**To:** design team
**Subject:** Kick-off, mobile robot welding trainer

Vocational schools want to teach robot welding without building a fenced cell. We will offer them, through our catalogue, a mobile MIG welding trainer: a six-axis collaborative arm on a perforated welding table, with all its welding equipment on the same cart. We plan for 150 a year.

What it must do:

- Arm: 5 kg payload, torch and bracket included, at 950 mm reach. Tool face to ISO 9409-1-50-4-M6.
- Welding: 250 A on 1.0 mm wire, with the arc burning a fifth of the time.
- Table: takes 16 mm fixturing tools on a 50.8 mm grid and carries 1,000 N. At least 650 by 850 mm stays clear of the arm. Working height 850 to 1,050 mm.
- Moving: one teacher and a helper roll it through an opening 1,100 mm wide. No more than 360 kg with a full spool.

What it must carry: the welding source that we already stock (68 kg, 336 wide, 630 long, 570 high, M8 feet at 170 by 560 mm) and a 15 kg, 300 mm wire spool.

Safety and surroundings:

- Students stand beside it. The arm must feel contact and stop, within ISO/TS 15066.
- Where the wrist swings past the arm behind it, leave a finger's room of 25 mm (ISO 13854).
- The arm must hold its pose when power fails, and a trapped person must be freed without mains.
- Grinding dust, spatter and wet cleaning are normal: IP54 for the arm.

Money: catalogue price below 60,000 dollars. Tooling for the pieces we have made to our drawings may cost 50,000 dollars in all.

Processes and suppliers are open. Please come back with a layout, the joint loads and a list of what still has to be tested.

**Design reasoning**

**What the arm has to hold up**

The hard case is the arm stretched out level with 5 kg on it. I set 444 mm between shoulder and elbow, then 470 mm forward with offsets of 110 and 80 mm to the wrist. That reaches 444 + √(470² + 190²) = 951 mm.

For the shoulder I estimate 4 kg for the upper arm, 6 for the elbow, 2 for the forearm and 4.5 for the wrist, and put the payload's centre 150 mm beyond the flange. The torque is 9.81 × (4 × 0.22 + 6 × 0.44 + 2 × 0.70 + 4.5 × 0.95 + 5 × 1.20) = 149 N m. The elbow needs 9.81 × (6 × 0.06 + 2 × 0.26 + 4.5 × 0.51 + 5 × 0.75) = 68 N m. A payload centre 100 mm off the tool axis puts about 17 N m on axes 4 and 5, and 5 N m on axis 6.

**Where the arm stands**

An arm in the middle of a long side would reach the corners better. But its 254 mm foot plate would leave a strip only 762 − 254 = 508 mm wide, and the brief asks for 650. At the short end, 482.6 mm from the table's middle, it leaves 762 by 965 mm clear. The price is that the far corners may serve only for clamping.

The top is a 10 mm plate, 762 by 1219 mm, with 15 by 24 holes. With 1,000 N in mid-span, a strip six holes wide sees 1000 × 656 / 4 over 209 × 10² / 6, or 47 MPa. A 16 mm top would add 40 kg and take the cart from 326 to 366 kg, over the limit.

**One joint in three sizes**

Every joint is a cartridge: frameless motor, strain wave gear, crossed roller bearing, spring brake and two encoders round a hollow shaft. A planetary gear would be cheaper, but it has backlash, and a hollow one is bulky. Motor torque × ratio × 0.8 gives:

- axes 1 and 2: 1.85 × 120 × 0.8 = 178 N m, rated 175
- axis 3: 0.96 × 120 × 0.8 = 92 N m, rated 90
- axes 4 to 6: 0.38 × 100 × 0.8 = 30 N m, rated 20

One size throughout would simplify stock. But the large gear, motor, output bearing and brake weigh 1.7 kg more than the small ones. Two of them at the wrist add 2 × 1.7 × 0.95 × 9.81 = 32 N m at the shoulder, which makes 181 against 175.

The brakes act through the gears: 2.2 × 120 = 264 N m at the shoulder, 144 at the elbow and 40 at the wrist. All exceed the loads above, so the arm stays put without power. Six hold-to-run buttons on the controller release one brake at a time, from a battery if need be.

Motor current alone would be a poor sense of touch, since friction in a 120:1 gear hides a light push. So each output passes through a steel ring with four gauged spokes. Only its hub touches the bearing; spokes and rim stand 1 mm clear, so they are free to strain. Four hardened dowels carry the torque into the hub even if screw friction is lost. At the large joint's 265 N m peak each takes 265 / (4 × 0.021) = 3,150 N, or 161 MPa in a 5 mm pin. They are pressed into the ring and bedded in retaining compound in the bearing and the gear cup, with 0.1 mm of room, so that the ring's spigot alone centres the three.

**Links that don't twist, and leave room for a finger**

The upper arm lies beside the shoulder and elbow, so the load twists it as well as bending it. A trough with a screwed cover is the easy casting, but it is weak in torsion. I close it with a cast deck under the cover. At the waist the middle line is about 93 by 37 mm with 5 mm walls, so J = 4 × 3441² × 5 / 260 = 0.9 million mm⁴, against about 7,000 for the open trough. Core windows take some of that back, and the stiff hubs help the trough, so the true gain is smaller and must be measured. The forearm gets the same deck.

The wrist's rear cap sweeps a radius of 179 mm. I scoop the forearm's bend so that it starts 204 mm from the wrist axis, which leaves 25 mm. The hand's barrel passes the flat part of the forearm at 28 mm.

At 150 a year the tooling budget settles the processes. I allow 5,000 dollars for each of six sand casting patterns with core box, or 30,000. Die casting tools would cost several times that. Six moulds for the covers and caps, at perhaps 15,000 each, would break the budget alone, so these are printed in PA12 and painted. The links are A356 with 5 mm walls, draft, and 2.5 mm of stock on machined faces. Joint housings are turned from 6061, shafts and torque rings from 42CrMo4.

**Getting 250 A to the torch**

I size the circuit for 250 A. At a fifth of the time that heats like 250 × √0.2 = 112 A, or 2.2 A/mm² in 50 mm² cable. Such a cable is 19 mm thick and the wrist joints' bore is 13, so it runs outside, sliding through a bell-mouthed eye on the upper arm and a guide on a rod 416 mm from the elbow axis. The thin wires for supply, bus, stops, sensors and tool sockets go through the hollow shafts, held at both ends so that they twist and don't chafe.

The torch's live copper neck sits in a PTFE sleeve inside a stainless jacket, and a phenolic housing insulates it from the bracket. I allow a 200 N knock at the nozzle. Its mouth is 255 mm from the collar, which gives 51,000 / 227 = 225 MPa in the 16 by 1.5 mm jacket, so it must be drawn tube, not annealed; the piece list says only 304, and needs the temper added. Dowels locate handle, saddle and torch, so the tool point comes back after service.

**A cart built round the source**

A welded tube frame needs a large fixture, and the 68 kg source would have to be threaded into it. I use laser-cut, folded S235: four 4 mm angle legs, 3 mm rails and a 3 mm shelf, all bolted. The source is lowered on to the shelf before rails and top go on. The side rails' flanges are notched under a column of holes, so tools still pass. Leads bond top and shelf to earth. For the rest of the frame, bolt seats must be kept free of powder, which isn't in the model yet, and the earth path measured. A hood over the controller and a tray under the right-hand holes catch spatter.

Raw laser-cut edges would cut students' hands. So the cutter rounds those of every sheet and plate by 0.5 mm, holes and notches included, before anything is folded or painted, and no cart is released with a sharp one. The table's rim, where students lean, has a 1 mm chamfer above and below.

After the top come the arm, built from the base outward, then torch and cable guides. Each joint goes in from its output side, and its board sits at the other end, under a cap or, in the base, a floor plate. Two set screws free the encoders, and brake and gear follow.

**Check against the brief**

- Payload and reach: met for holding, 5 kg at 951 mm, with 149 of 175 N m at the shoulder, 68 of 90 at the elbow and 17 of 20 at the wrist. Fast moves and the torch cable's pull are to be tested. If someone adds 5 kg on top of the 3 kg torch and bracket, the shoulder needs 184 N m and the wrist 26: under their peaks but over their ratings, so the controller must be set to refuse it.
- Tool face: met, four M6 on a 50 mm circle round a 31.5 mm bore.
- Welding current: the cable is sized for 250 A; how warm neck and housing get is to be tested.
- Table: grid met; clear area met, 762 by 965 mm; height met, 951 mm; 1,000 N met, at 47 MPa in the top and 276,000 / 3,780 = 73 MPa in a side rail, against a yield of 235. Torch reach into the far corners is to be tested.
- Source and spool: both fit, the 300 mm spool in a 340 mm case and the source's M8 feet on shelf holes at 170 by 560 mm. How far the 3 mm shelf sags under 68 kg, and how the spool's bracket takes bumps, is to be tested.
- Width: met, 967 of 1,100 mm over spool cover and table edge. The torch cable stands above 2.2 m in the rest pose, so the arm must be lowered for a normal door, which is to be tested.
- Mass: met on paper. My first budget is 300 kg and the sum of the pieces 326 of 360, partly on estimates; the first cart gets weighed. The push that two people need to roll it is to be measured.
- Finger room: 25 mm as drawn where the wrist swings past the forearm, with nothing left for casting tolerance, so the scoop must go deeper by that much. The torch against the forearm, and torch and hand against shoulder and table, depend on limits still to be set in the controller, and tested.
- Contact force: missed at full speed. 125 degrees a second at 1.20 m is 2.6 m/s, and 13 kg of arm and load then hit a chest (40 kg, 25 N/mm) with 1,300 N, where ISO/TS 15066 allows 280. The controller must cap the speed near 0.5 m/s; force and nozzle pressure are then measured.
- IP54: to be tested.
- Holding without power: met by the brake torques, 264, 144 and 40 N m against 149, 68 and 17. Release from the battery: provided, but the push that a freed joint needs is to be tested.
- Price: not costed; pieces, bought units and assembly must be quoted against 60,000 dollars. Tooling: only my allowances so far, 30,000 of 50,000, which the foundry must confirm.

Still open before release: the elbow casting may hold a shrinkage void, so the first ones get cut open, and any void means new feeders or walls. Some tool flanges may need their two dowels fitted by hand, unless the holes' tolerances are worked out. The elbow cap has a thin sliver, which must be thickened.

design.py (build123d, millimetres) builds the pieces and their assembly, and ends with product, the parts list, where each made piece names the folder of its shop programs. Part 1 of 5:

FILE: design.py
"""Mobile MIG welding trainer: a six-axis collaborative arm (5 kg, 950 mm) on a perforated welding cart."""

from collections import namedtuple
from dataclasses import dataclass
from functools import cache
from math import cos, dist, radians, sin, tan

from build123d import *


# ---------------------------------------------------------------- sizes of the cart
TABLE_W, TABLE_L, TABLE_T, TABLE_H = 762, 1219, 10, 951
GRID, GRID_D, GRID_COLUMNS, GRID_ROWS = 50.8, 16, 15, 24  # 16 mm fixturing system
UNDER_TOP = TABLE_H - TABLE_T
FRAME_X, FRAME_Y = 332, 524  # half sizes over the legs, which stand between two rows of holes
LEG_T, LEG_W, LEG_TIP, LEG_Z = 4, 80, 46, 63
INNER_X, INNER_Y = FRAME_X - LEG_T, FRAME_Y - LEG_T
LEG_BOLT = 51  # from the corner
BOLT_X, BOLT_Y = FRAME_X - LEG_BOLT, FRAME_Y - LEG_BOLT
SHELF_BOLT_Z, PANEL_BOLT_Z, RAIL_BOLT_Z = 223, (498, 779), 896
SHEET, THIN_SHEET = 3, 2
RAIL_H, RAIL_FLANGE, RAIL_END, TOP_BOLT, RAIL_NOTCH, RAIL_HOLE, RAIL_PLATE = 87, 28, 15, 19, 20, 290, (470, 78)
END_TOP_BOLTS, SIDE_TOP_BOLTS = (-3.5 * GRID, 3.5 * GRID), (-8 * GRID, 0, 8 * GRID)
SHELF_Z, SHELF_RIM = 194, 43
CHANNEL_W, CHANNEL_L, CHANNEL_H, CHANNEL_T = 160, 560, 28, 4
CASTER_X, CASTER_Y, CASTER_TRAIL, CASTER_BOLTS, CASTER_PLATE_T = 213, 375, 32, (72, 90), 5
WHEEL_D, WHEEL_W, AXLE_D = 152, 50, 12
FOOT_PLATE_T, FOOT_OUT, FOOT_LIFT = 6, 12, 18
ADAPTER_W, ADAPTER_T, ADAPTER_WELL, ARM_Y = 254, 20, 8, -9.5 * GRID
PANEL_X, PANEL_EDGE, PANEL_Y, PANEL_Z = 248, 300, -400, (251, 814)
POCKET_W, POCKET_D, POCKET_Z = 155, 200, 440
CONTROLLER, CONTROLLER_Z, CONTROLLER_SCREW = (449, 191, 443), 300, (200, 538)  # behind the panel
SIDE_X, SIDE_Z = -FRAME_X - SHEET, (476, 850)
FEEDER_Y, FEEDER_SHELF_L, FEEDER_SHELF_W, FEEDER_Z, GUSSET_H = -330, 255, 242, 609, 126
FEEDER_SHELF_Y, FEEDER_X, FEEDER_L, FEEDER_BOLTS = -313, -475, 228, (130, 150)
WIRE_X, WIRE_Z = -512, 735  # the line of the welding wire through the feeder
SPOOL_Y, SPOOL_Z, SPOOL_X, SPOOL_CASE_D, SPOOL_BOLTS = 290, 631, -400, 340, 70
SOURCE_X, SOURCE_Y, SOURCE, SOURCE_BOLTS = -22, 195, (336, 630, 570), (170, 560)
PENDANT, PENDANT_X, PENDANT_Z = (288, 45, 166), -266, 552
STATION = (104, 56, 70)
HOOD_Z, HOOD_END, PANEL_HOLES = 775, -30, (192, (736, 802))  # the hood is behind the panel
HOOK_W, HOOK_DROP, HOOK_REACH, HOOK_LIP = 28, 150, 52, 32  # for the pendant's spare cable
TRAY_L, TRAY_EDGE, TRAY_Z, TRAY_BACK, TRAY_LIP = 1000, 242, 870, 37, 22  # over the cables, behind the right rail
CABLE_CLAMPS = {"Cable clamp small": 8, "Cable clamp large": 12}  # rubber-lined, DIN 3016
CLAMP_BAND, CLAMP_LINING, CLAMP_FOOT_T, CLAMP_REACH = 15, 2.5, 1.6, 16
TRAY_CLAMPS = {  # the clamp, where its cable runs, and its angle
    "arm 1": ("Cable clamp large", 262, -150, 0), "arm 2": ("Cable clamp large", 239, -388, -20), "pendant": ("Cable clamp small", 268, 45, 0),
    "station 1": ("Cable clamp small", 256, 290, 0), "station 2": ("Cable clamp small", 256, 110, 0),
}

# ---------------------------------------------------------------- sizes of the arm
SHOULDER_H, UPPER_L, ELBOW_OFFSET, FORE_L, WRIST_OFFSET, FLANGE_L = 265, 444, 110, 470, 80, 101
TOOL_ROLL = -5
WALL, GAP, STOCK, LEAD_IN, PLAY = 5, 1, 2.5, 0.5, 0.04  # cast wall, turning gap, machining stock, chamfer, pilot play
DRAFT = tan(radians(1.2))
BIG_R, SMALL_R = 62.5, 50  # barrels of axes 2 and 3, and of axes 4 to 6
BIG_MOUTH, SMALL_MOUTH = 114, 83  # bores that the gears stand in
CAP_WALL, CAP_T, CAP_SPIGOT, CAP_SCREW, CAP_SEAL = 3.5, 5, 15, 5, 11.5
CAP_RELIEF, SEAL_STEP, SEAL_RAMP = 8, 1, 30  # a cap's O-ring passes the screw holes slack, and a cone then squeezes it
LEDGE_T = 11  # the ring that a joint is screwed to
FOOT_W, FOOT_T, FOOT_BOLTS, FOOT_PIN = 165, 15, 132, (74, 42)
BASE_R, BASE_TOP_R, BASE_CONE_H, BASE_H, NECK_R = 76.5, 69.5, 163, 181, 60.5
FLOOR_D, FLOOR_RECESS, FLOOR_PCD = 150, 4, 140
SOCKET_Z, SOCKET_SCREWS = 23, 32
BARREL_END, BARREL_SEAM = -103, 66
UPPER_IN, UPPER_RIM, UPPER_OUT, UPPER_WAIST, UPPER_ROOT = 112, 156, 171, 49, 58
HUB_WALL, FORE_HUB_WALL, NECK_FLOOR = 8, 6, 7
UPPER_DECK, CORE_WINDOW = UPPER_RIM - 2, 24  # the wall that closes the upper arm under its covers
FORE_SEAM, FORE_BEND, FORE_IN, FORE_RIM, FORE_OUT, FORE_R = 165, 267, -78, -104, -118, 48
FORE_DECK, FORE_WINDOW = FORE_RIM + 2, 56  # the wall that closes the forearm under its cover
WRIST_SEAM, WRIST_END, HAND_END, HAND_SEAM, HAND_NOSE_R = -56, 83, -119, 58, 46
WRIST_SWING, FINGER_GAP = 179, 25  # the radius that the button cap sweeps, and the room that a finger needs by ISO 13854
SCOOP_SIDE, SCOOP_R, SCOOP_L = 68, 50, 56  # where the forearm's scoop runs out toward the flat arm
OUTPUT_1, OUTPUT_4, OUTPUT_5, OUTPUT_6 = 199, 180, 84, 73  # faces of the torque rings
COVER_WALL, COVER_GAP, COVER_SEAT, GASKET_T = 2.5, 1.3, 3, 2  # a sponge gasket is squeezed to the gap
ELBOW_SCREW_X = 45.5
TOOL_R, TOOL_COLLAR_R = 43, 45
ISO_PCD, ISO_BORE, ISO_BOSS, ISO_PIN = 50, 31.5, 63, 6  # ISO 9409-1-50-4-M6
LIGHT_D, KEYPAD_D, KEY_PITCH, BUTTON_BOARD_D, BUTTON_BOARD_PCD, BUTTON_BOARD_Z = 64, 52, 22, 78, 70, -6

# ---------------------------------------------------------------- sizes of the torch and its cable guides
TORCH_BASE_D, TORCH_BASE_T, TORCH_BASE_GRIP, HANDLE_W, HANDLE_Y, HANDLE_SLOPE = 84, 23, 11.5, 38, 20, 37
TORCH_AT, TORCH_SLOPE, TORCH_SEAT_D, CLAMP_L, CLAMP_R = (192, 167), 23, 32, 56, 24
CLAMP_EAR, CLAMP_SLIT, KNOB_Z = 41, 1, -44
HOUSING_FRONT, HOUSING_REAR, HOUSING_R, SLEEVE_END = 34, -178, 21, -385
HOUSING_SLIT, HOUSING_SLIT_END, KNOB_BUSH = 3, -16, (12, 1.5, 8.5)  # the bush's thread, pitch and length
BODY_D, BODY_FRONT, BODY_REAR, SPANNER, SPANNER_W = 22, -32, -120, 19, 12
JACKET_D, JACKET_WALL, NECK_FRONT, NECK_BEND, NECK_RADIUS, NECK_TAIL = 16, 1.5, 62, 22, 70, 152
NECK_D, NECK_REAR, NECK_THREAD, JACKET_REAR, JACKET_SHORT = 12, -46, 12, -22, 15
NECK_REAR_THREAD, NECK_TAPPED, NECK_NUT = 20, 16, (17, 4)  # M12 x 1; the lock nut's flats and height
COLLAR_T, COLLAR_L, INDEX_R, INDEX_PIN, INDEX_OUT = 4, 14, 13.5, (2, 6), 2.5
FITTING_RING = (14, 18, 1.5)  # DIN 7603 A
BAND_X, BAND_W, BAND_T, BAND_R, BAND_ARC, BAND_EAR, BAND_SCREW = 87, 24, 5, 64.5, 76, 95, 87
ROD_D, ROD_LEAN, GUIDE_R, GUIDE, GUIDE_CABLE = 16, 21, 416, (80, 19, 18), 28
TORCH_CABLE_D, GUIDE_BORE, BELL_R, GUIDE_WASHER = 19, 23, 6, 2
PIN_D, PIN_L, PIN_GRIP, GUN_BUSH = 15.8, 34, 70, 18  # 5/8 inch power pin, Tweco No. 4 pattern
RING_Z, RING_T, RING_SCREW, EYE_AT, SIGN = 330, 20, 63, (197, -24), (140, 70)

# ---------------------------------------------------------------- sizes of the joints
CASE_FLANGE, GEAR_Z, BEARING_W, REAR_T, SPIGOT = 7, 12, 7, 7, 3
FRONT_BEARING_Z, STACK_Z, END_TURN = -2, -8, 5
BOARD_T, RETAINER_POST, RETAINER_T, FLAT, LEAD_WAY = 1.6, 10, 1.5, 0.6, 8
RING_RELIEF, CUP_PILOT, TUBE_STOP, SPRING_ROOM, SEAL_W = 1, 4, 4, 1, 4
ENCODER_ROOM, HUB_GAP, HUB_CLAMP, TAIL_BEARING_W, MAGNET_W, MAGNET_T, SPLINE_L = 19, 0.5, 5, 4, 3, 2, 6
BRAKE_LIP, BRAKE_DOWEL, BRAKE_DOWEL_OUT = (1.4, 2), (2.5, 8), 3.5  # wall and height; diameter and length
HEAD_FOOT, HEAD_DOWEL, HEAD_SCREW_ANGLE, HEAD_DOWEL_ANGLE = 2, (2, 6), 27, 40
GEAR_CORD, GEAR_GROOVE_W, GEAR_GROOVE_DEPTH = 1, 1.5, 0.75  # the O-ring on each face of the circular spline
HUB_DOWEL_ROOM = 0.1  # round the hub's dowels in the bearing's inner ring and the cup; retaining compound fills it
GAUGE_SOCKET = (7, 4, 4.6)  # PicoBlade, 4 pins


@dataclass(frozen=True)
class Size:
    """One size of joint. Its z runs toward the output from the face that lies on the link."""

    name: str
    family: str  # the size whose shaft, bearings, encoders and board it takes
    ratio: int
    gear_d: int
    cup_l: int  # of a standard cup set, which is 44, 37 or 32.5 long over a catalogue cam's hub
    spline_t: int
    clamped_t: int  # circular spline and bearing flange
    cup_d: int
    roller_d: int
    inner_t: int
    bolt_pcd: int
    bolt_m: int
    bolts: int
    case_d: int
    stator_d: int
    gap_d: int
    stack: int
    journal: int
    bearing_d: int
    seal_d: int
    tube_d: int
    tube_bore: int
    tube_seal: tuple  # outside diameter and width
    tail_bearing: tuple  # bore and outside diameter
    hub_pcd: int
    hub_m: int
    hub_d: int
    hub_dowel: tuple  # diameter and length
    rim_bore: int
    rim_pcd: int
    rim_m: int
    radial_m: int
    dowel: tuple  # diameter, length, and how far it stands out of the torque ring
    ring_d: int
    ring_t: int
    brake_d: int
    brake_t: int
    board_d: int

    case_l = property(lambda s: s.stack + 17)
    pilot_d = property(lambda s: s.case_d + 1)
    spline_d = property(lambda s: s.cup_d + 7)  # pilots of the circular spline
    groove_d = property(lambda s: s.spline_d + 4)  # between those pilots and the screws
    nose_d = property(lambda s: s.journal - 1)
    post_r = property(lambda s: s.case_d / 2 - 3.5)
    post_l = property(lambda s: s.brake_t + ENCODER_ROOM)
    lead_r = property(lambda s: s.stator_d / 2 - 4)
    encoder_r = property(lambda s: s.journal / 2 + 5)
    spigot_d = property(lambda s: s.tube_d + 4)  # of the torque ring, on which bearing and cup are centred
    rear_spigot_d = property(lambda s: s.stator_d - 3 - PLAY)
    gauge_r = property(lambda s: s.hub_d / 2 - 2.5)
    flange_z = property(lambda s: GEAR_Z + s.clamped_t)
    cup_z = property(lambda s: GEAR_Z + s.cup_l)
    pad_z = property(lambda s: s.cup_z + s.inner_t)
    ring_z = property(lambda s: s.pad_z + RING_RELIEF)
    web_z = property(lambda s: s.ring_z + s.ring_t / 2)
    output_z = property(lambda s: s.ring_z + s.ring_t)
    rear_z = property(lambda s: -s.case_l - REAR_T)
    brake_z = property(lambda s: s.rear_z - s.brake_t)
    tail_z = property(lambda s: s.brake_z - HUB_GAP - HUB_CLAMP)  # front faces of the two encoder rings
    code_z = property(lambda s: s.tail_z - TAIL_BEARING_W - HUB_GAP)
    tube_z = property(lambda s: s.code_z - MAGNET_W - HUB_CLAMP + 1)
    board_z = property(lambda s: s.rear_z - s.post_l)


LARGE = Size(
    "large", "large", ratio=120, gear_d=110, cup_l=42, spline_t=10, clamped_t=19, cup_d=80, roller_d=70, inner_t=12,
    bolt_pcd=100, bolt_m=5, bolts=12, case_d=88, stator_d=76, gap_d=50, stack=26,
    journal=30, bearing_d=42, seal_d=37, tube_d=22, tube_bore=19, tube_seal=(28, 4), tail_bearing=(25, 32),
    hub_pcd=42, hub_m=6, hub_d=54, hub_dowel=(5, 24), rim_bore=68, rim_pcd=79, rim_m=5, radial_m=5, dowel=(6, 16, 6.5), ring_d=90, ring_t=12,
    brake_d=70, brake_t=16, board_d=100,
)
MIDDLE = Size(
    "middle", "large", ratio=120, gear_d=93, cup_l=34, spline_t=9, clamped_t=19, cup_d=62, roller_d=58, inner_t=12,
    bolt_pcd=83, bolt_m=4, bolts=12, case_d=72, stator_d=60, gap_d=43, stack=26,
    journal=30, bearing_d=42, seal_d=37, tube_d=22, tube_bore=19, tube_seal=(28, 4), tail_bearing=(25, 32),
    hub_pcd=35, hub_m=5, hub_d=44, hub_dowel=(4, 24), rim_bore=55, rim_pcd=65, rim_m=4, radial_m=0, dowel=(), ring_d=74, ring_t=12,
    brake_d=56, brake_t=16, board_d=100,
)
SMALL = Size(
    "small", "small", ratio=100, gear_d=79, cup_l=27, spline_t=8, clamped_t=14, cup_d=43, roller_d=50, inner_t=9,
    bolt_pcd=71, bolt_m=3, bolts=9, case_d=62, stator_d=50, gap_d=33, stack=13,
    journal=20, bearing_d=32, seal_d=28, tube_d=15, tube_bore=13, tube_seal=(21, 3), tail_bearing=(17, 23),
    hub_pcd=26, hub_m=3, hub_d=34, hub_dowel=(3, 20), rim_bore=46, rim_pcd=55, rim_m=3, radial_m=4, dowel=(3, 12, 5), ring_d=64, ring_t=10,
    brake_d=46, brake_t=11, board_d=82,
)
SIZES = (LARGE, MIDDLE, SMALL)

# ---------------------------------------------------------------- sizes of standard parts
PITCH = {2: 0.4, 2.5: 0.45, 3: 0.5, 4: 0.7, 5: 0.8, 6: 1, 8: 1.25, 10: 1.5, 12: 1.75, 14: 2}
CLEAR = {2: 2.4, 2.5: 2.9, 3: 3.4, 4: 4.5, 5: 5.5, 6: 6.6, 8: 9, 10: 11, 12: 13, 14: 16}
CAP_HEAD = {2: (3.8, 1.5), 2.5: (4.5, 2), 3: (5.5, 2.5), 4: (7, 3), 5: (8.5, 4), 6: (10, 5), 8: (13, 6), 10: (16, 8), 14: (21, 12)}
ACROSS_FLATS = {5: 8, 6: 10, 8: 13, 10: 16, 12: 18, 14: 21}
HEX_HEAD = {8: 5.3, 10: 6.4}
NUT_H = {5: 4.7, 6: 5.2, 8: 6.8, 10: 8.4, 12: 10.8, 14: 12.8}
SUNK = 0.3  # countersunk heads lie this far under a curved face
WELL = {4: 11, 5: 13.5}  # drills for the wells of radial screws, with room for the countersink

# ---------------------------------------------------------------- features
X, Y, Z, O = Vector(1, 0, 0), Vector(0, 1, 0), Vector(0, 0, 1), Vector()
CUT, KEEP = Mode.SUBTRACT, Mode.INTERSECT
UP, DOWN = (Align.CENTER, Align.CENTER, Align.MIN), (Align.CENTER, Align.CENTER, Align.MAX)
FLIP = Rot(180, 0, 0)
SIDES = (-1, 1)
Bore = namedtuple("Bore", "at d depth kind thread thread_l pitch sink", defaults=("through", 0, 0, 0, 0))


def facing(origin, z_dir, x_dir):
    return Plane(origin=origin, x_dir=x_dir, z_dir=z_dir)


def polar(radius, angle):
    return radius * cos(radians(angle)), radius * sin(radians(angle))


def circle_of(count, pcd, z=0, start=0):
    return [Rot(0, 0, start + k * 360 / count) * Pos(pcd / 2, 0, z) for k in range(count)]


def radial(count, radius, z, start=0):
    return [at * Rot(0, 90, 0) for at in circle_of(count, 2 * radius, z, start)]


def corners_of(width, length, z=0):
    return [Pos(a * width / 2, b * length / 2, z) for a in SIDES for b in SIDES]


def on(plane, places):
    return [plane.location * at for at in places]


def chamfered(points):
    """The corners of an outline, with each (u, v, -c) opened into a chamfer of c."""
    result = []
    for k, p in enumerate(points):
        if len(p) > 2 and p[2] < 0:
            for q in (points[k - 1], points[(k + 1) % len(points)]):
                share = -p[2] / dist(p[:2], q[:2])
                result.append((p[0] + (q[0] - p[0]) * share, p[1] + (q[1] - p[1]) * share))
        else:
            result.append(p)
    return result


def outline(points, plane=Plane.XY):
    """A sketch through corners (u, v); a third number is the corner's radius or, if negative, its chamfer."""
    points = chamfered(points)
    with BuildSketch(plane, mode=Mode.PRIVATE) as sketch:
        Polygon(*[p[:2] for p in points], align=None)
        for u, v, radius in (p for p in points if len(p) > 2):
            fillet(sketch.vertices().sort_by_distance((u, v, 0))[0], radius)
    return sketch.sketch


def oblong(u0, u1, v0, v1, radius=0):
    return [(u, v, radius) if radius else (u, v) for u, v in ((u0, v0), (u1, v0), (u1, v1), (u0, v1))]


def prism(points, plane, length, mode=Mode.ADD):
    """Extrudes an outline from a plane."""
    extrude(outline(points, plane), length, dir=plane.z_dir, mode=mode)


def spin(profile, plane=Plane.XY, mode=Mode.ADD):
    """Revolves a profile of (radius, z) about a plane's normal."""
    section = facing(plane.origin, -plane.y_dir, plane.x_dir)
    revolve(outline(profile, section), Axis(plane.origin, plane.z_dir), mode=mode)


def ring(bore, outside, z0, z1):
    return oblong(bore / 2, outside / 2, z0, z1)


def fold(line, thickness, plane, length, radius=0):
    """Extrudes a sheet that lies to the left of a line of square corners; the inside radius is one thickness."""
    radius = radius or thickness
    ways = [(Vector(*b) - Vector(*a)).normalized() for a, b in zip(line, line[1:])]
    near, far = [], []
    for p, before, after in zip(line, [O, *ways], [*ways, O]):
        q = Vector(*p) + Z.cross(before + after) * thickness
        turn = round(before.cross(after).Z)
        near.append((*p, radius + thickness * (turn > 0)) if turn else p)
        far.append((q.X, q.Y, radius + thickness * (turn < 0)) if turn else (q.X, q.Y))
    prism(near + far[::-1], plane, length)


def plain(places, d, depth, kind="through"):
    """Holes that run through, are "blind", have a "flat" floor, or are "reamed" or "blind reamed"."""
    return [Bore(at, d, depth, kind) for at in places]


def countersunk(places, m, depth, sunk=SUNK):
    return [Bore(at, CLEAR[m], depth, sink=2.24 * m + 2 * sunk) for at in places]


def tapped(places, m, length, kind="through", pitch=0):
    pitch = pitch or PITCH[m]
    return [Bore(at, round(m - pitch + 0.01, 1), length + 3 * pitch * (kind == "blind"), kind, m, length, pitch) for at in places]


def drill(bores):
    """Cuts a table of holes; each place is a hole's mouth, with z pointing out of it."""
    cutters = []
    for b in bores:
        r, over = b.d / 2, 1 if b.sink else 0.3
        profile = [(0, over), (0, -b.depth - 0.3 * b.d * ("blind" in b.kind)), (r, -b.depth), (r, over)]
        if b.thread:
            profile[2 + (b.kind == "blind"):] = [(r, -b.thread_l)] * (b.kind == "blind") + [(b.thread / 2, -b.thread_l), (b.thread / 2, over)]
        if b.sink:
            profile[3:] = [(r, r - b.sink / 2), (b.sink / 2, 0), (b.sink / 2, over)]
        cutters.append(b.at * revolve(outline(profile, Plane.XZ), Axis.Z, mode=Mode.PRIVATE))
    add(cutters, mode=CUT)


def crossings(part):
    """The edges along which two round bodies meet."""
    return part.edges().filter_by(GeomType.BSPLINE)


# ---------------------------------------------------------------- where the joints sit in their links
def joint_seat(s, centre, axis, output, cable_side):
    return facing(centre + axis * (output - s.output_z), axis, cable_side)


SEAT_1 = joint_seat(LARGE, O, Z, OUTPUT_1, Y)
SEAT_2 = joint_seat(LARGE, O, X, UPPER_IN, -Z)
SEAT_3 = joint_seat(MIDDLE, O, X, UPPER_IN, Z)
SEAT_4 = joint_seat(SMALL, Z * ELBOW_OFFSET, Y, OUTPUT_4, -Z)
SEAT_5 = joint_seat(SMALL, O, -X, OUTPUT_5, Z)
SEAT_6 = joint_seat(SMALL, Z * WRIST_OFFSET, Y, OUTPUT_6, -Z)
BARREL = facing(O, X, -Z)
ELBOW_TUBE, HAND_TUBE = facing(Z * ELBOW_OFFSET, Y, Z), facing(Z * WRIST_OFFSET, Y, Z)
FORE_TUBE, FORE_CROSS, FORE_HUB = facing(O, Y, Z), facing(Y * FORE_BEND, -X, Z), facing(Y * FORE_L, -X, Y)
BARREL_CAP = facing(X * BARREL_END, -X, Y)
WRIST_CAP = facing(X * WRIST_END, X, Y)
HAND_CAP = facing((0, HAND_END, WRIST_OFFSET), -Y, X)
ELBOW_CAP = facing(Z * ELBOW_OFFSET, Z - Y, X)
FORE_COVER = facing((FORE_RIM, (FORE_BEND + FORE_L) / 2, 0), -X, Y)
SOCKET = facing((0, -FOOT_W / 2, SOCKET_Z), -Y, X)


def gear_bolts(s, z, holding=False):
    """Every third screw of the gear's ring holds the joint together; the others hold it in its link."""
    return [at for k, at in enumerate(circle_of(s.bolts, s.bolt_pcd, z)) if (k % 3 == 0) == holding]


def seat_holes(s, seat):
    return tapped(on(seat, gear_bolts(s, 0)), s.bolt_m, LEDGE_T)


def ring_screws(s, z):
    """Radial screws that hold a link on a torque ring. Their cones seat close to it, so that they don't bend."""
    return radial(8, s.ring_d / 2 + s.radial_m, z, 22.5)


def ring_dowels(s):
    """Two dowels in a torque ring's face carry the torque into a link that has radial screws."""
    return circle_of(2, s.rim_pcd, s.output_z, 11.25)


def dowel_holes(s, seat, depth, kind="reamed"):
    """Their holes in the link; seat is the joint's frame as the link sees it."""
    return plain([at * FLIP for at in on(seat, ring_dowels(s))], s.dowel[0] + 0.02, depth, kind)


def ring_wells(s, outside, z):
    return radial(8, outside, z, 22.5)


def ring_holes(s, outside, z, frame=Plane.XY):
    wells = plain(on(frame, ring_wells(s, outside + 1, z)), WELL[s.radial_m], outside + 1 - s.ring_d / 2 - s.radial_m, "blind")
    return wells, countersunk(on(frame, ring_screws(s, z)), s.radial_m, s.radial_m + 0.5, 0)


def make_well_plug(s):
    r = 0.515 * WELL[s.radial_m]  # its ribs are squeezed by 3%
    with BuildPart() as bung:
        spin([(0, 0), (r, 0), (r, -1.2), (r - 0.7, -2), (r, -2.4), (r, -3.2), (r - 0.7, -4), (r, -4.4), (r, -5.2), (r - 0.7, -6), (0, -6)])
    return bung.part


def seat_bores(s, mouth, depth):
    """The machined steps (diameter, depth) from a link's seam down to a joint's pilot."""
    return [(mouth, depth), (s.pilot_d, depth + LEDGE_T)]


def cap_end(face, radius):
    """A cap's end of a casting: the relief that the screws pass through, and the narrower bore of the seal."""
    relief = 2 * (radius - CAP_WALL)
    return face, radius + 3, [(relief, CAP_RELIEF), (relief - 2 * SEAL_STEP, CAP_SPIGOT + 1)], SEAL_RAMP


def cap_ring(radius):
    return radial(2, radius, -CAP_SCREW) if radius == BIG_R else radial(4, radius, -CAP_SCREW, 45)


def cap_screws(radius, cap):
    return on(cap, cap_ring(radius))


def machine(face, outside, steps, ramp=0):
    """Faces a cast end, and bores its steps with a lead-in each; with a ramp, a cone of that angle leads from step to step."""
    profile, top = [(0, STOCK + 1), (outside, STOCK + 1), (outside, 0)], 0
    for d, depth in steps:
        mouth = (d / 2, -top - (profile[-1][0] - d / 2) / tan(radians(ramp))) if ramp and top else (d / 2, -top, -LEAD_IN)
        profile += [mouth, (d / 2, -depth)]
        top = depth
    spin(profile + [(0, -top)], face, CUT)


# ---------------------------------------------------------------- base
BASE_ENDS = [
    (facing(Z * BASE_H, Z, X), BASE_TOP_R, seat_bores(LARGE, BIG_MOUTH, BASE_H - SEAT_1.origin.Z)),
    (facing(O, -Z, X), FOOT_W, [(FLOOR_D + 1, FLOOR_RECESS)]),
]
FOOT_PINS = [Pos(k * FOOT_PIN[0], FOOT_PIN[1], 0) for k in SIDES]
FLOOR_SCREWS = circle_of(4, FLOOR_PCD, 0, 45)
SOCKET_BOLTS = [Pos(0, k * SOCKET_SCREWS / 2, 0) for k in SIDES]
BASE_HOLES = [
    *seat_holes(LARGE, SEAT_1),
    *plain([at * FLIP for at in corners_of(FOOT_BOLTS, FOOT_BOLTS)], CLEAR[10], FOOT_T),
    *plain([at * FLIP for at in FOOT_PINS], 6.03, FOOT_T, "reamed"),
    *tapped([Pos(0, 0, FLOOR_RECESS) * at * FLIP for at in FLOOR_SCREWS], 3, 7, "blind"),
    *plain([SOCKET.location], 18, 20),
    *tapped(on(SOCKET, SOCKET_BOLTS), 3, 6, "blind"),
]


@cache
def base_skin():
    with BuildPart() as skin:
        with BuildSketch(Plane.XY.offset(-STOCK)):
            RectangleRounded(FOOT_W, FOOT_W, 14)
        extrude(amount=FOOT_T + STOCK, taper=1.5)
        fillet(skin.edges().group_by(Axis.Z)[-1], 2)
        spin([(0, FOOT_T), (BASE_R + 3.5, FOOT_T), (BASE_R, FOOT_T + 3, 4), (BASE_TOP_R, BASE_CONE_H, 25),
              (NECK_R, BASE_H + STOCK), (0, BASE_H + STOCK)])
        # pad for the supply socket
        with BuildSketch(Plane((0, -FOOT_W / 2 + 7, -STOCK))):
            RectangleRounded(34, 20, 3)
        extrude(amount=2 * SOCKET_Z + STOCK, taper=1.5)
    return skin.part


@cache
def base_room():
    seat, mouth, throat = SEAT_1.origin.Z, BIG_MOUTH / 2 - STOCK, LARGE.pilot_d / 2 - STOCK
    with BuildPart() as room:
        spin([(0, -STOCK), (64, -STOCK), (64, FOOT_T, 2), (BASE_R - WALL, FOOT_T + 6, 4), (BASE_TOP_R - 3, seat - LEDGE_T, 4),
              (throat, seat - LEDGE_T), (throat, seat + STOCK), (BASE_TOP_R - 4, seat + STOCK, 4),
              (BASE_TOP_R - WALL - 0.5, BASE_CONE_H - 3, 15), (mouth, BASE_H - 6), (mouth, BASE_H + STOCK), (0, BASE_H + STOCK)])
    return room.part


def make_base():
    with BuildPart() as base:
        add(base_skin())
        add(base_room(), mode=CUT)
        for end in BASE_ENDS:
            machine(*end)
        prism(oblong(-20, 20, -30, 30), SOCKET, 5, CUT)
        drill(BASE_HOLES)
    return base.part


def make_base_floor():
    with BuildPart() as floor:
        Cylinder(FLOOR_D / 2, THIN_SHEET, align=DOWN)
        drill(plain(FLOOR_SCREWS, CLEAR[3], THIN_SHEET))
    return floor.part


# ---------------------------------------------------------------- shoulder
NECK_Z = BASE_H + GAP - SHOULDER_H
SHOULDER_ENDS = [
    (facing(X * BARREL_SEAM, X, Z), BIG_R + 3, seat_bores(LARGE, BIG_MOUTH, BARREL_SEAM - SEAT_2.origin.X)),
    (facing(Z * NECK_Z, -Z, X), BIG_R + 3, [(LARGE.ring_d, OUTPUT_1 - BASE_H - GAP)]),
    cap_end(BARREL_CAP, BIG_R),
]
NECK_SCREW_Z = OUTPUT_1 - LARGE.ring_t / 2 - SHOULDER_H
SHOULDER_WELLS, NECK_HOLES = ring_holes(LARGE, NECK_R, NECK_SCREW_Z)
SHOULDER_DOWELS = dowel_holes(LARGE, SEAT_1.offset(-SHOULDER_H), NECK_FLOOR)
SHOULDER_HOLES = [
    *seat_holes(LARGE, SEAT_2),
    *NECK_HOLES,
    *countersunk(cap_screws(BIG_R, BARREL_CAP), 3, CAP_WALL + 0.5),
]


def barrel_room(s, radius, mouth, end, seat, seam, belly=0):
    """The cored inside of a barrel, from its cap's end past the ledge to its seam."""
    inside, throat, front, rear = radius - WALL, s.pilot_d / 2 - STOCK, mouth / 2 - STOCK, radius - CAP_WALL - SEAL_STEP - STOCK
    return [(0, end - STOCK), (rear, end - STOCK), (rear, end + CAP_SPIGOT + 2), (inside, end + CAP_SPIGOT + 8),
            *[(inside + belly, 0)] * bool(belly), (inside, seat - LEDGE_T, 3), (throat, seat - LEDGE_T), (throat, seat + STOCK), (front, seat + STOCK, 3),
            (front, seam + STOCK), (0, seam + STOCK)]


@cache
def shoulder_skin():
    with BuildPart() as skin:
        spin(ring(0, 2 * BIG_R, BARREL_END - STOCK, BARREL_SEAM + 20), facing(O, X, Z))
        spin([(0, NECK_Z - STOCK), (NECK_R + 0.3, NECK_Z - STOCK), (54.5, 0), (0, 0)])
        fillet(crossings(skin), 7)
        split(bisect_by=BARREL.offset(BARREL_SEAM + STOCK), keep=Keep.BOTTOM)
    return skin.part


@cache
def shoulder_room():
    pilot, face = LARGE.ring_d / 2 - STOCK, OUTPUT_1 - SHOULDER_H
    with BuildPart() as room:
        spin([(0, face + NECK_FLOOR), (51, face + NECK_FLOOR, 4), (48, -20), (0, -20)])
        split(bisect_by=BARREL.offset(SEAT_2.origin.X - LEDGE_T - 3.5), keep=Keep.BOTTOM)
        spin([(0, NECK_Z - STOCK), (pilot, NECK_Z - STOCK), (pilot, face - STOCK, 2), (30, face - STOCK), (30, face + NECK_FLOOR + 1),
              (0, face + NECK_FLOOR + 1)])
        spin(barrel_room(LARGE, BIG_R, BIG_MOUTH, BARREL_END, SEAT_2.origin.X, BARREL_SEAM), facing(O, X, Z))
    return room.part


def make_shoulder():
    with BuildPart() as shoulder:
        add(shoulder_skin())
        add(shoulder_room(), mode=CUT)
        for end in SHOULDER_ENDS:
            machine(*end)
        drill(SHOULDER_WELLS)
        drill(SHOULDER_HOLES + SHOULDER_DOWELS)
    return shoulder.part


# ---------------------------------------------------------------- upper arm: x from axis 2 to axis 3, z along both
UPPER_HUBS = [(LARGE, facing(O, Z, -X)), (MIDDLE, facing(X * UPPER_L, Z, X))]
UPPER_FACE = BARREL_SEAM + GAP
UPPER_COVERS = [Pos(0, 0, UPPER_RIM), Pos(UPPER_L, 0, UPPER_RIM) * Rot(0, 0, 180)]
UPPER_COVER_SCREWS = [Pos(-56, 0) * Rot(0, 0, 180), *[Pos(x, k * y) * Rot(0, 0, k * 90) for x, y in ((100, 44), (205, 41)) for k in SIDES]]
UPPER_FLANK_SCREWS = [Pos(110, k * 50.7, 140) * Rot(-k * 90, 0, 0) for k in SIDES]  # they blank the threads for a cable holder
UPPER_FLANK_HOLES = tapped(UPPER_FLANK_SCREWS, 4, WALL + 0.5)
UPPER_HOLES = [
    *[b for s, hub in UPPER_HUBS for b in plain(on(hub, circle_of(8, s.rim_pcd, UPPER_IN + HUB_WALL)), CLEAR[s.rim_m], HUB_WALL)],
    *tapped([cover * at for cover in UPPER_COVERS for at in UPPER_COVER_SCREWS], 3, 8, "blind"),
]


def waist(inset, z=0):
    """The waisted strip between the two hubs."""
    root, middle = UPPER_ROOT - inset, UPPER_WAIST - inset
    with BuildSketch(Plane.XY.offset(z), mode=Mode.PRIVATE) as strip:
        with BuildLine():
            for k in SIDES:
                ThreePointArc((0, k * root), (UPPER_L / 2, k * middle), (UPPER_L, k * root))
            for x in (0, UPPER_L):
                Line((x, -root), (x, root))
        make_face()
    return strip.sketch


def upper_beam(inset):
    with BuildPart() as beam:
        extrude(waist(inset, UPPER_RIM), UPPER_IN + inset - UPPER_RIM, taper=2)
        fillet(beam.edges().group_by(Axis.Z)[0].sort_by(SortBy.LENGTH)[-2:], 26 - inset)
    return beam.part


@cache
def upper_arm_skin():
    with BuildPart() as skin:
        add(upper_beam(0))
        for _, hub in UPPER_HUBS:
            spin([(0, UPPER_FACE - STOCK), (BIG_R, UPPER_FACE - STOCK), (BIG_R + 2, UPPER_RIM), (0, UPPER_RIM)], hub)
        fillet([e for e in skin.edges() if UPPER_IN - 1 < e.center().Z < UPPER_RIM - 1 and e.length < 150 and 0 < e.center().X < UPPER_L], 11)
    return skin.part


@cache
def upper_arm_casting():
    floor = UPPER_IN + HUB_WALL + STOCK
    with BuildPart() as casting:
        add(upper_arm_skin())
        with BuildPart(mode=CUT) as room:
            # a deck closes the beam into a box, for stiffness in torsion; the core is held through its windows
            add(upper_beam(WALL))
            with BuildSketch(Plane((UPPER_L / 2, 0, UPPER_DECK))):
                Rectangle(UPPER_L, 2 * BIG_R)
                with GridLocations(UPPER_L / 4, 0, 2, 1):
                    Circle(CORE_WINDOW / 2, mode=CUT)
            extrude(amount=-WALL, mode=CUT)
            fillet([e for e in room.edges() if e.length > UPPER_L / 2 and abs(e.center().Z - UPPER_DECK + WALL) < 0.1], 3)
            for _, hub in UPPER_HUBS:
                spin([(0, UPPER_IN + 4), (BIG_R - 4.5, UPPER_IN + 4, 4), (BIG_R - 3, UPPER_RIM), (0, UPPER_RIM)], hub)
        for s, hub in UPPER_HUBS:
            # a pad for the screws, the cup round the gear, and the cable's way through both
            r, way = s.ring_d / 2, s.rim_bore / 2 - 3
            spin([(0, UPPER_IN), (r + 4, UPPER_IN), (r + 1, floor), (0, floor)], hub)
            spin([(0, UPPER_FACE - STOCK), (BIG_R - 4.5, UPPER_FACE - STOCK), (BIG_R - 6, UPPER_IN - 5, 4), (r - STOCK, UPPER_IN - 5),
                  (r - 3, UPPER_IN - STOCK), (way, UPPER_IN - STOCK), (way - 0.5, floor), (0, floor)], hub, CUT)
        with BuildPart():
            # screw bosses
            with BuildSketch(*[cover * at for cover in UPPER_COVERS for at in UPPER_COVER_SCREWS]):
                SlotCenterPoint((6, 0), (0, 0), 7.6)
            extrude(amount=UPPER_IN + 2 - UPPER_RIM, taper=-1.2)
            with BuildPart(mode=KEEP):
                add(upper_beam(2))
                for _, hub in UPPER_HUBS:
                    spin(ring(0, 2 * BIG_R, UPPER_IN, UPPER_RIM), hub)
    return casting.part


def make_upper_arm():
    with BuildPart() as arm:
        add(upper_arm_casting())
        for s, hub in UPPER_HUBS:
            r = s.ring_d / 2
            spin(ring(0, 2 * BIG_R + 6, UPPER_FACE - STOCK, UPPER_FACE), hub, CUT)
            spin([(0, UPPER_IN - 5), (r + LEAD_IN, UPPER_IN - 5), (r, UPPER_IN - 5 + LEAD_IN), (r, UPPER_IN), (0, UPPER_IN)], hub, CUT)
            spin(ring(0, s.ring_d + 8, UPPER_IN + HUB_WALL, UPPER_IN + HUB_WALL + STOCK), hub, CUT)
        drill(UPPER_HOLES + UPPER_FLANK_HOLES)
    return arm.part


def upper_cover_outline(inset, z=0):
    with BuildSketch(Plane.XY.offset(z), mode=Mode.PRIVATE) as shape:
        add(waist(inset))
        Circle(BIG_R + 2 - inset)
        fillet(shape.vertices().filter_by_position(Axis.X, 1, BIG_R), 11 + inset)
        split(bisect_by=Plane.YZ.offset((UPPER_L - COVER_GAP) / 2), keep=Keep.BOTTOM)
    return shape.sketch


def cover_bosses(screws, height):
    """Screw wells that reach down to the casting, so that the gasket is squeezed no further."""
    with Locations(*screws):
        Cylinder(4.5, COVER_GAP, align=UP)
    drill(plain([at * Pos(0, 0, COVER_SEAT) for at in screws], CLEAR[3], COVER_SEAT))
    drill(plain([at * Pos(0, 0, height) for at in screws], 6.5, height - COVER_SEAT, "flat"))


def make_upper_arm_cover():
    height = UPPER_OUT - UPPER_RIM
    with BuildPart() as cover:
        extrude(upper_cover_outline(0, COVER_GAP), height - COVER_GAP, dir=Z)
        fillet(cover.edges().group_by(Axis.Z)[-1].filter_by(GeomType.CIRCLE), 10)
        with BuildPart(mode=CUT) as room:
            extrude(upper_cover_outline(COVER_WALL), height - COVER_WALL, dir=Z)
            fillet(room.edges().group_by(Axis.Z)[-1].filter_by(GeomType.CIRCLE), 10 - COVER_WALL)
            with Locations(*UPPER_COVER_SCREWS):
                Cylinder(4.8, height, align=UP, mode=CUT)
        cover_bosses(UPPER_COVER_SCREWS, height)
    return cover.part


def make_upper_arm_gasket():
    with BuildPart() as gasket:
        extrude(upper_cover_outline(0.2), GASKET_T, dir=Z)
        extrude(upper_cover_outline(3.2), GASKET_T, dir=Z, mode=CUT)
    return gasket.part


def make_seam_gasket():
    """It closes the butt joint between the two covers."""
    half, top = UPPER_WAIST - 0.2, UPPER_OUT - UPPER_RIM - 0.2
    with BuildPart() as gasket:
        for inset, mode in ((0, Mode.ADD), (3, CUT)):
            prism([(inset - half, 0), (half - inset, 0), (half - inset, top - inset, 10 - inset), (inset - half, top - inset, 10 - inset)],
                  Plane.XY, GASKET_T, mode)
    return gasket.part


# ---------------------------------------------------------------- elbow
ELBOW_ENDS = [
    (facing(X * BARREL_SEAM, X, Z), BIG_R + 3, seat_bores(MIDDLE, BIG_MOUTH, BARREL_SEAM - SEAT_3.origin.X)),
    (ELBOW_TUBE.offset(FORE_SEAM), SMALL_R + 3, seat_bores(SMALL, SMALL_MOUTH, FORE_SEAM - SEAT_4.origin.Y)),
    cap_end(BARREL_CAP, BIG_R),
]
ELBOW_CAP_SCREWS = [Pos(k * ELBOW_SCREW_X, 0) for k in SIDES]
ELBOW_HOLES = [
    *seat_holes(MIDDLE, SEAT_3),
    *seat_holes(SMALL, SEAT_4),
    *countersunk(cap_screws(BIG_R, BARREL_CAP), 3, CAP_WALL + 0.5),
    *tapped(on(ELBOW_CAP, ELBOW_CAP_SCREWS), 3, 8, "blind"),
]
MITRE = facing(Z * ELBOW_OFFSET, Y + Z, X)
ELBOW_NECK = facing(O, Z, -Y)


@cache
def elbow_skin():
    with BuildPart() as skin:
        end, seam = BARREL_END - STOCK, BARREL_SEAM + STOCK
        spin([(0, end), (BIG_R, end), (BIG_R - end * DRAFT, 0), (BIG_R, seam), (0, seam)], BARREL)
        spin(ring(0, 2 * SMALL_R, 0, 2 * ELBOW_OFFSET), ELBOW_NECK)
        fillet(crossings(skin), 10)
        split(bisect_by=MITRE, keep=Keep.BOTTOM)
        with BuildPart():
            spin(ring(0, 2 * SMALL_R, -BIG_R, FORE_SEAM + STOCK), ELBOW_TUBE)
            split(bisect_by=MITRE)
        split(bisect_by=ELBOW_CAP.offset(STOCK), keep=Keep.BOTTOM)
    return skin.part


@cache
def elbow_room():
    with BuildPart() as room:
        spin(ring(0, 2 * (SMALL_R - WALL), 20, 2 * ELBOW_OFFSET), ELBOW_NECK)
        split(bisect_by=MITRE, keep=Keep.BOTTOM)
        spin(ring(0, 2 * BIG_R, SEAT_3.origin.X - LEDGE_T - 3.5, BARREL_SEAM), BARREL, CUT)
        with BuildPart():
            spin(barrel_room(SMALL, SMALL_R, SMALL_MOUTH, -2 * SMALL_R, SEAT_4.origin.Y, FORE_SEAM), ELBOW_TUBE)
            split(bisect_by=MITRE)
        split(bisect_by=ELBOW_CAP.offset(STOCK), keep=Keep.BOTTOM)
        for k in SIDES:
            prism(oblong(k * (ELBOW_SCREW_X - 4), k * (SMALL_R + 4), -5, 5, 4), ELBOW_CAP.offset(STOCK), -16, CUT)
        spin(barrel_room(MIDDLE, BIG_R, BIG_MOUTH, BARREL_END, SEAT_3.origin.X, BARREL_SEAM, belly=2.2), BARREL)
    return room.part


def make_elbow():
    with BuildPart() as elbow:
        add(elbow_skin())
        add(elbow_room(), mode=CUT)
        split(bisect_by=ELBOW_CAP, keep=Keep.BOTTOM)
        for end in ELBOW_ENDS:
            machine(*end)
        drill(ELBOW_HOLES)
    return elbow.part


ELBOW_CAP_ROWS = [(COVER_GAP, 50, 70), (10, 49, 61), (20, 46, 51.5), (28, 41.5, 43), (33, 35, 35.5), (35, 27, 27.5)]  # height, half sizes


def make_elbow_cap():
    with BuildPart() as cap:
        for z, across, along in ELBOW_CAP_ROWS:
            with BuildSketch(Plane.XY.offset(z)):
                Ellipse(across, along)
        loft()
        with BuildPart(mode=CUT):
            for z, across, along in ELBOW_CAP_ROWS:
                with BuildSketch(Plane.XY.offset(z - COVER_WALL)):
                    Ellipse(across - COVER_WALL, along - 1.5)
            loft()
            with Locations(*ELBOW_CAP_SCREWS):
                Cylinder(5.5, 40, align=UP, mode=CUT)
        cover_bosses(ELBOW_CAP_SCREWS, 40)
    return cap.part


def make_elbow_gasket():
    _, across, along = ELBOW_CAP_ROWS[0]
    with BuildPart() as gasket:
        with BuildSketch():
            Ellipse(across - 0.2, along)
            Ellipse(across - 4.2, along - 5, mode=CUT)
            split(bisect_by=Plane.XZ.offset(-4.3), keep=Keep.BOTTOM)
        extrude(amount=GASKET_T)
    return gasket.part


# ---------------------------------------------------------------- forearm
FORE_FACE = WRIST_SEAM - GAP
FORE_END = (facing(Y * (FORE_SEAM + GAP), -Y, X), SMALL_R + 3, [(SMALL.ring_d, OUTPUT_4 - FORE_SEAM - GAP)])
FORE_CUP = (facing((FORE_FACE, FORE_L, 0), X, Y), SMALL_R + 3, [(SMALL_MOUTH, OUTPUT_5 - 5 + FORE_FACE), (SMALL.ring_d, OUTPUT_5 + FORE_FACE)])
FORE_SCREW_Y = OUTPUT_4 - SMALL.ring_t / 2
FORE_WELLS, FORE_RING_HOLES = ring_holes(SMALL, SMALL_R, FORE_SCREW_Y, FORE_TUBE)
FORE_DOWELS = dowel_holes(SMALL, joint_seat(SMALL, O, Y, OUTPUT_4, -Z), WALL)
FORE_COVER_SCREWS = [*corners_of(120, 80), *circle_of(2, FORE_L - FORE_BEND + 80)]
FORE_HOLES = [
    *FORE_RING_HOLES,
    *plain(on(FORE_HUB, circle_of(8, SMALL.rim_pcd, OUTPUT_5 + FORE_HUB_WALL)), CLEAR[SMALL.rim_m], FORE_HUB_WALL),
    *tapped(on(FORE_COVER, FORE_COVER_SCREWS), 3, 8, "blind"),
]


def fore_section(inset):
    """The flat arm's section (x, z), crowned for draft."""
    rim, back, half = FORE_RIM - STOCK, FORE_IN - inset, FORE_R - inset
    return [(rim, -half), (back - 1.5, -half, 15 - inset), (back, 0, 200), (back - 1.5, half, 15 - inset), (rim, half)]


def fore_bend(radius, start):
    """The tube that turns from axis 4 toward the flat arm."""
    inset = SMALL_R - radius
    crown, centre = 200 - inset, Y * (FORE_L - WRIST_SWING - FINGER_GAP - 200)
    with BuildPart() as bend:
        spin(ring(0, 2 * radius, start, FORE_BEND), FORE_TUBE)
        spin(ring(0, 2 * radius, 0, STOCK - FORE_RIM), FORE_CROSS)
        # a crowned scoop lets the wrist swing through with a finger's room all round
        scoop = [(crown, -60), (crown, SCOOP_SIDE + inset, SCOOP_R + inset), (crown + SCOOP_L, inset - FORE_IN), (crown + SCOOP_L, -60)]
        revolve(outline(scoop, facing(centre, -Y, Z)), Axis(centre, -X), 180, mode=CUT)
        fillet(crossings(bend), 14 - inset)
    return bend.part


@cache
def forearm_skin():
    with BuildPart() as skin:
        prism(fore_section(0), Plane.XZ.offset(-FORE_L), FORE_L - FORE_BEND)
        spin(ring(0, 2 * SMALL_R, -FORE_FACE - STOCK, STOCK - FORE_RIM), FORE_HUB)
        add(fore_bend(SMALL_R, FORE_SEAM + GAP - STOCK))
        fillet([e for e in skin.edges() if FORE_RIM < e.center().X < FORE_IN + 1 and e.length < 90 and abs(e.center().Z) < FORE_R + 0.5
                and FORE_BEND < e.center().Y < FORE_L], 8)
    return skin.part

@cache
def forearm_room():
    inside, pilot, way = SMALL_R - WALL, SMALL.ring_d / 2 - STOCK, SMALL.rim_bore / 2 - 1
    floor, mouth, start = OUTPUT_5 + FORE_HUB_WALL, SMALL_MOUTH / 2 - STOCK, FORE_SEAM + GAP - STOCK
    with BuildPart() as room:
        prism(fore_section(WALL), Plane.XZ.offset(-FORE_L), FORE_L - FORE_BEND)
        spin([(0, 0), (inside + 4, 0), (inside + 4, floor - 3, 2), (34, floor - 3), (32, floor + STOCK), (0, floor + STOCK)], FORE_HUB, CUT)
        add(fore_bend(inside, OUTPUT_4 + 16))
        # a deck closes the flat arm into a box; core and harness pass its window
        with BuildSketch(FORE_COVER.offset(FORE_RIM - FORE_DECK)):
            SlotCenterToCenter(FORE_L - FORE_BEND, 2 * SMALL_R)
            with Locations(((FORE_BEND - FORE_L) / 2, 0)):
                Circle(FORE_WINDOW / 2, mode=CUT)
        extrude(amount=-WALL, mode=CUT)
        fillet([e for e in room.edges().filter_by(Axis.Y) if e.length > FORE_WINDOW and abs(e.center().X - FORE_DECK - WALL) < 0.1], 2)
        spin([(0, start), (pilot, start), (pilot, OUTPUT_4 - STOCK, 2), (way, OUTPUT_4 - STOCK), (way, OUTPUT_4 + WALL),
              (inside, OUTPUT_4 + WALL, 4), (inside, OUTPUT_4 + 16), (0, OUTPUT_4 + 16)], FORE_TUBE)
        spin([(0, -FORE_FACE - STOCK), (mouth, -FORE_FACE - STOCK), (mouth, OUTPUT_5 - 5 - STOCK, 3), (pilot, OUTPUT_5 - 5 - STOCK),
              (pilot, OUTPUT_5 - STOCK), (way, OUTPUT_5 - STOCK), (way, floor + STOCK), (32, floor + STOCK), (34, floor - 3),
              (inside, floor - 3, 3), (inside, STOCK - FORE_RIM), (0, STOCK - FORE_RIM)], FORE_HUB)
        with Locations(*on(FORE_COVER.offset(STOCK), FORE_COVER_SCREWS)):
            Cylinder(5.5, 24, align=DOWN, mode=CUT)
    return room.part


def make_forearm():
    with BuildPart() as arm:
        add(forearm_skin())
        add(forearm_room(), mode=CUT)
        split(bisect_by=FORE_COVER, keep=Keep.BOTTOM)
        machine(*FORE_END)
        machine(*FORE_CUP)
        spin(ring(0, 68, OUTPUT_5 + FORE_HUB_WALL, -FORE_RIM), FORE_HUB, CUT)
        drill(FORE_WELLS)
        drill(FORE_HOLES + FORE_DOWELS)
    return arm.part


def make_forearm_cover():
    height = FORE_RIM - FORE_OUT
    with BuildPart() as cover:
        with BuildSketch(Plane.XY.offset(COVER_GAP)):
            SlotCenterToCenter(FORE_L - FORE_BEND, 2 * FORE_R)
        extrude(amount=height - COVER_GAP)
        fillet(cover.edges().group_by(Axis.Z)[-1], 8)
        with BuildPart(mode=CUT) as room:
            with BuildSketch():
                SlotCenterToCenter(FORE_L - FORE_BEND, 2 * (FORE_R - COVER_WALL))
            extrude(amount=height - COVER_WALL)
            fillet(room.edges().group_by(Axis.Z)[-1], 8 - COVER_WALL)
            with Locations(*FORE_COVER_SCREWS):
                Cylinder(4.8, height, align=UP, mode=CUT)
        cover_bosses(FORE_COVER_SCREWS, height)
    return cover.part


def make_forearm_gasket():
    with BuildPart() as gasket:
        with BuildSketch():
            SlotCenterToCenter(FORE_L - FORE_BEND, 2 * FORE_R - 0.4)
            SlotCenterToCenter(FORE_L - FORE_BEND, 2 * FORE_R - 6.4, mode=CUT)
        extrude(amount=GASKET_T)
    return gasket.part


# ---------------------------------------------------------------- wrist
WRIST_ENDS = [
    (facing(X * WRIST_SEAM, -X, Z), SMALL_R + 3, seat_bores(SMALL, SMALL_MOUTH, SEAT_5.origin.X - WRIST_SEAM)),
    (HAND_TUBE.offset(HAND_SEAM), SMALL_R + 6, seat_bores(SMALL, SMALL_MOUTH, HAND_SEAM - SEAT_6.origin.Y)),
    cap_end(WRIST_CAP, SMALL_R),
    cap_end(HAND_CAP, SMALL_R),
]
WRIST_HOLES = [
    *seat_holes(SMALL, SEAT_5),
    *seat_holes(SMALL, SEAT_6),
    *countersunk(cap_screws(SMALL_R, WRIST_CAP) + cap_screws(SMALL_R, HAND_CAP), 3, CAP_WALL + 0.5),
]


@cache
def wrist_skin():
    with BuildPart() as skin:
        seam, end = WRIST_SEAM - STOCK, WRIST_END + STOCK
        spin([(0, seam), (SMALL_R, seam), (SMALL_R + end * DRAFT, 0, 200), (SMALL_R, end), (0, end)], BARREL)
        # the nose runs in to the tool flange
        spin([(0, HAND_END - STOCK), (SMALL_R, HAND_END - STOCK), (SMALL_R, HAND_SEAM - 16, 40), (3 * HAND_NOSE_R - 2 * SMALL_R, HAND_SEAM + 32),
              (0, HAND_SEAM + 32)], HAND_TUBE)
        fillet(crossings(skin), 14)
        split(bisect_by=HAND_TUBE.offset(HAND_SEAM + STOCK), keep=Keep.BOTTOM)
    return skin.part


@cache
def wrist_room():
    middle = WRIST_OFFSET / 2
    with BuildPart() as room:
        spin(barrel_room(SMALL, SMALL_R, SMALL_MOUTH, -WRIST_END, -SEAT_5.origin.X, -WRIST_SEAM, belly=1.6), facing(O, -X, -Z))
        spin(barrel_room(SMALL, SMALL_R, SMALL_MOUTH, HAND_END, SEAT_6.origin.Y, HAND_SEAM), HAND_TUBE)
        # a web between the two joints, with a window for the cable
        prism(oblong(-26, 0, -26, 26), Plane.XY.offset(middle - 5), 10, CUT)
        prism(oblong(0, 26, 0, 26), Plane.XY.offset(middle - 5), 10, CUT)
        prism([(-9, 2, 3), (-9, -34, 3), (18, -34, 8), (34, -18, 8), (34, 2, 3)], Plane.XY.offset(middle - 14), 28)
    return room.part


def make_wrist():
    with BuildPart() as wrist:
        add(wrist_skin())
        add(wrist_room(), mode=CUT)
        for end in WRIST_ENDS:
            machine(*end)
        drill(WRIST_HOLES)
    return wrist.part


# ---------------------------------------------------------------- round caps, and the buttons on the wrist
def cap_inserts(radius):
    return [at * Pos(0, 0, -CAP_WALL - 0.25) for at in cap_ring(radius)]


def seal_root(radius):
    return radius - CAP_WALL - SEAL_STEP - 1.5


def make_cap(radius):
    spigot, root, step = radius - CAP_WALL - 0.2, seal_root(radius), 0.3 - CAP_RELIEF
    nose = spigot - SEAL_STEP
    with BuildPart() as cap:
        spin([(0, CAP_T), (radius, CAP_T, 3.5), (radius, 0), (spigot, 0), (spigot, step), (nose, step - SEAL_STEP), (nose, 1.4 - CAP_SEAL),
              (root, 1.4 - CAP_SEAL), (root, -1.4 - CAP_SEAL), (nose, -1.4 - CAP_SEAL), (nose, -CAP_SPIGOT, -0.8), (spigot - 4.5, -CAP_SPIGOT),
              (spigot - 4.5, CAP_T - 3, 1), (0, CAP_T - 3)])
        with Locations(*[at * Pos(0, 0, -3) for at in cap_inserts(radius)]):
            Cylinder(3.6, 3.5, align=DOWN)  # the holes of the inserts stay blind, since they lie outside the seal
        drill(plain(cap_inserts(radius), 4, 5.2, "flat"))
    return cap.part


def make_cap_seal(radius):
    with BuildPart() as seal:
        Torus(seal_root(radius) + 1, 1)
    return seal.part


BUTTON_BOARD_SCREWS = circle_of(4, BUTTON_BOARD_PCD, BUTTON_BOARD_Z, 45)


def make_button_cap():
    with BuildPart() as cap:
        add(make_cap(SMALL_R))
        spin([(0, 0), (LIGHT_D / 2 - 2, 0), (LIGHT_D / 2 - 2, CAP_T - 1.5), (LIGHT_D / 2 + 0.1, CAP_T - 1.5), (LIGHT_D / 2 + 0.1, CAP_T), (0, CAP_T)], mode=CUT)
        with Locations(*BUTTON_BOARD_SCREWS):
            Cylinder(4, CAP_T - 2 - BUTTON_BOARD_Z, align=UP)
        drill(plain([at * FLIP for at in BUTTON_BOARD_SCREWS], 4, 6.5, "flat"))
    return cap.part


def make_light_ring():
    with BuildPart() as light:
        spin(ring(KEYPAD_D - 4, LIGHT_D, 0, 2))
    return light.part


def make_keypad():
    with BuildPart() as pad:
        spin([(0, 0), (KEYPAD_D / 2, 0), (KEYPAD_D / 2, 1.5, 1), (0, 1.5)])
        for k in SIDES:
            spin([(0, -6.2), (2.5, -6.2), (2.5, 0), (8, 0), (8, 3, 1), (0, 3)], Plane((0, k * KEY_PITCH / 2, 0)))
    return pad.part


def make_gap_seal(mouth):
    """One thin greased lip slants across the gap, and the next link's face bends it back by 0.3."""
    r, tip = mouth / 2, GAP + 0.3
    with BuildPart() as seal:
        spin([(r - 1.2, -4), (r - 0.03, -4, -0.3), (r - 0.03, 0), (r + 2.4, tip - 0.45), (r + 2.4, tip), (r + 2.1, tip), (r - 1.2, 0.15)])
    return seal.part


# ---------------------------------------------------------------- tool flange: z = 0 is its face
FLANGE_REAR, FLANGE_SEAT, FLANGE_ROOM_R = HAND_SEAM + GAP - FLANGE_L, OUTPUT_6 - FLANGE_L, 23.5
FLANGE_PROFILE = [
    (0, -6), (ISO_BORE / 2, -6), (ISO_BORE / 2, 0, -LEAD_IN), (ISO_BOSS / 2, 0, -LEAD_IN), (ISO_BOSS / 2, -6), (TOOL_R, -6, -3),
    (TOOL_R, FLANGE_REAR + 3), (TOOL_COLLAR_R, FLANGE_REAR + 1.5), (TOOL_COLLAR_R, FLANGE_REAR, -0.3),  # the gap seal runs on this collar
    (SMALL.ring_d / 2, FLANGE_REAR, -LEAD_IN), (SMALL.ring_d / 2, FLANGE_SEAT), (FLANGE_ROOM_R, FLANGE_SEAT, -0.3), (FLANGE_ROOM_R, -10, -6), (0, -10),
]
FLANGE_SCREW_Z = FLANGE_SEAT - SMALL.ring_t / 2
FLANGE_WELLS, FLANGE_RING_HOLES = ring_holes(SMALL, TOOL_R, FLANGE_SCREW_Z)
TOOL_SOCKETS = [radial(1, TOOL_R, -19, angle)[0] for angle in (-45, -135)]
ISO_SCREWS, ISO_PIN_AT = circle_of(4, ISO_PCD, 0, 45), Pos(0, ISO_PCD / 2)
FLANGE_DOWELS = dowel_holes(SMALL, joint_seat(SMALL, O, Z, FLANGE_SEAT, -Y), 7, "blind reamed")
FLANGE_HOLES = [
    *tapped(ISO_SCREWS, 6, 10.5, "blind"),
    *plain([ISO_PIN_AT], ISO_PIN + 0.02, 8, "blind reamed"),
    *FLANGE_RING_HOLES,
    *tapped(TOOL_SOCKETS, 8, TOOL_R - FLANGE_ROOM_R + 1.5, pitch=1),
]


def make_tool_flange():
    with BuildPart() as flange:
        spin(FLANGE_PROFILE)
        drill(FLANGE_WELLS)
        drill(FLANGE_HOLES + FLANGE_DOWELS)
    return flange.part


def make_tool_socket():
    with BuildPart() as socket:
        spin([(0, -8), (4, -8), (4, 0), (5.5, 0), (5.5, 3, -0.5), (0, 3)])  # M8 x 1, IEC 61076-2-104
    return socket.part


def make_supply_socket():
    with BuildPart() as socket:
        prism(oblong(-13, 13, -20, 20, 4), Plane.XY, 3)
        spin([(0, -8), (8.8, -8), (8.8, 0), (11, 0), (11, 32, 6), (0, 32)])
        spin([(0, 0), (10, 0), (10, 30), (11.5, 30), (11.5, 48, -1), (9.5, 48), (9.5, 47), (0, 47)], facing((0, 0, 18), X, Y))  # M23 x 1
        drill(plain([at * Pos(0, 0, 3) for at in SOCKET_BOLTS], CLEAR[3], 3))
    return socket.part


# ---------------------------------------------------------------- made pieces of a joint
def posts(s, z):
    return [at * FLIP for at in circle_of(4, 2 * s.post_r, z, 45)]
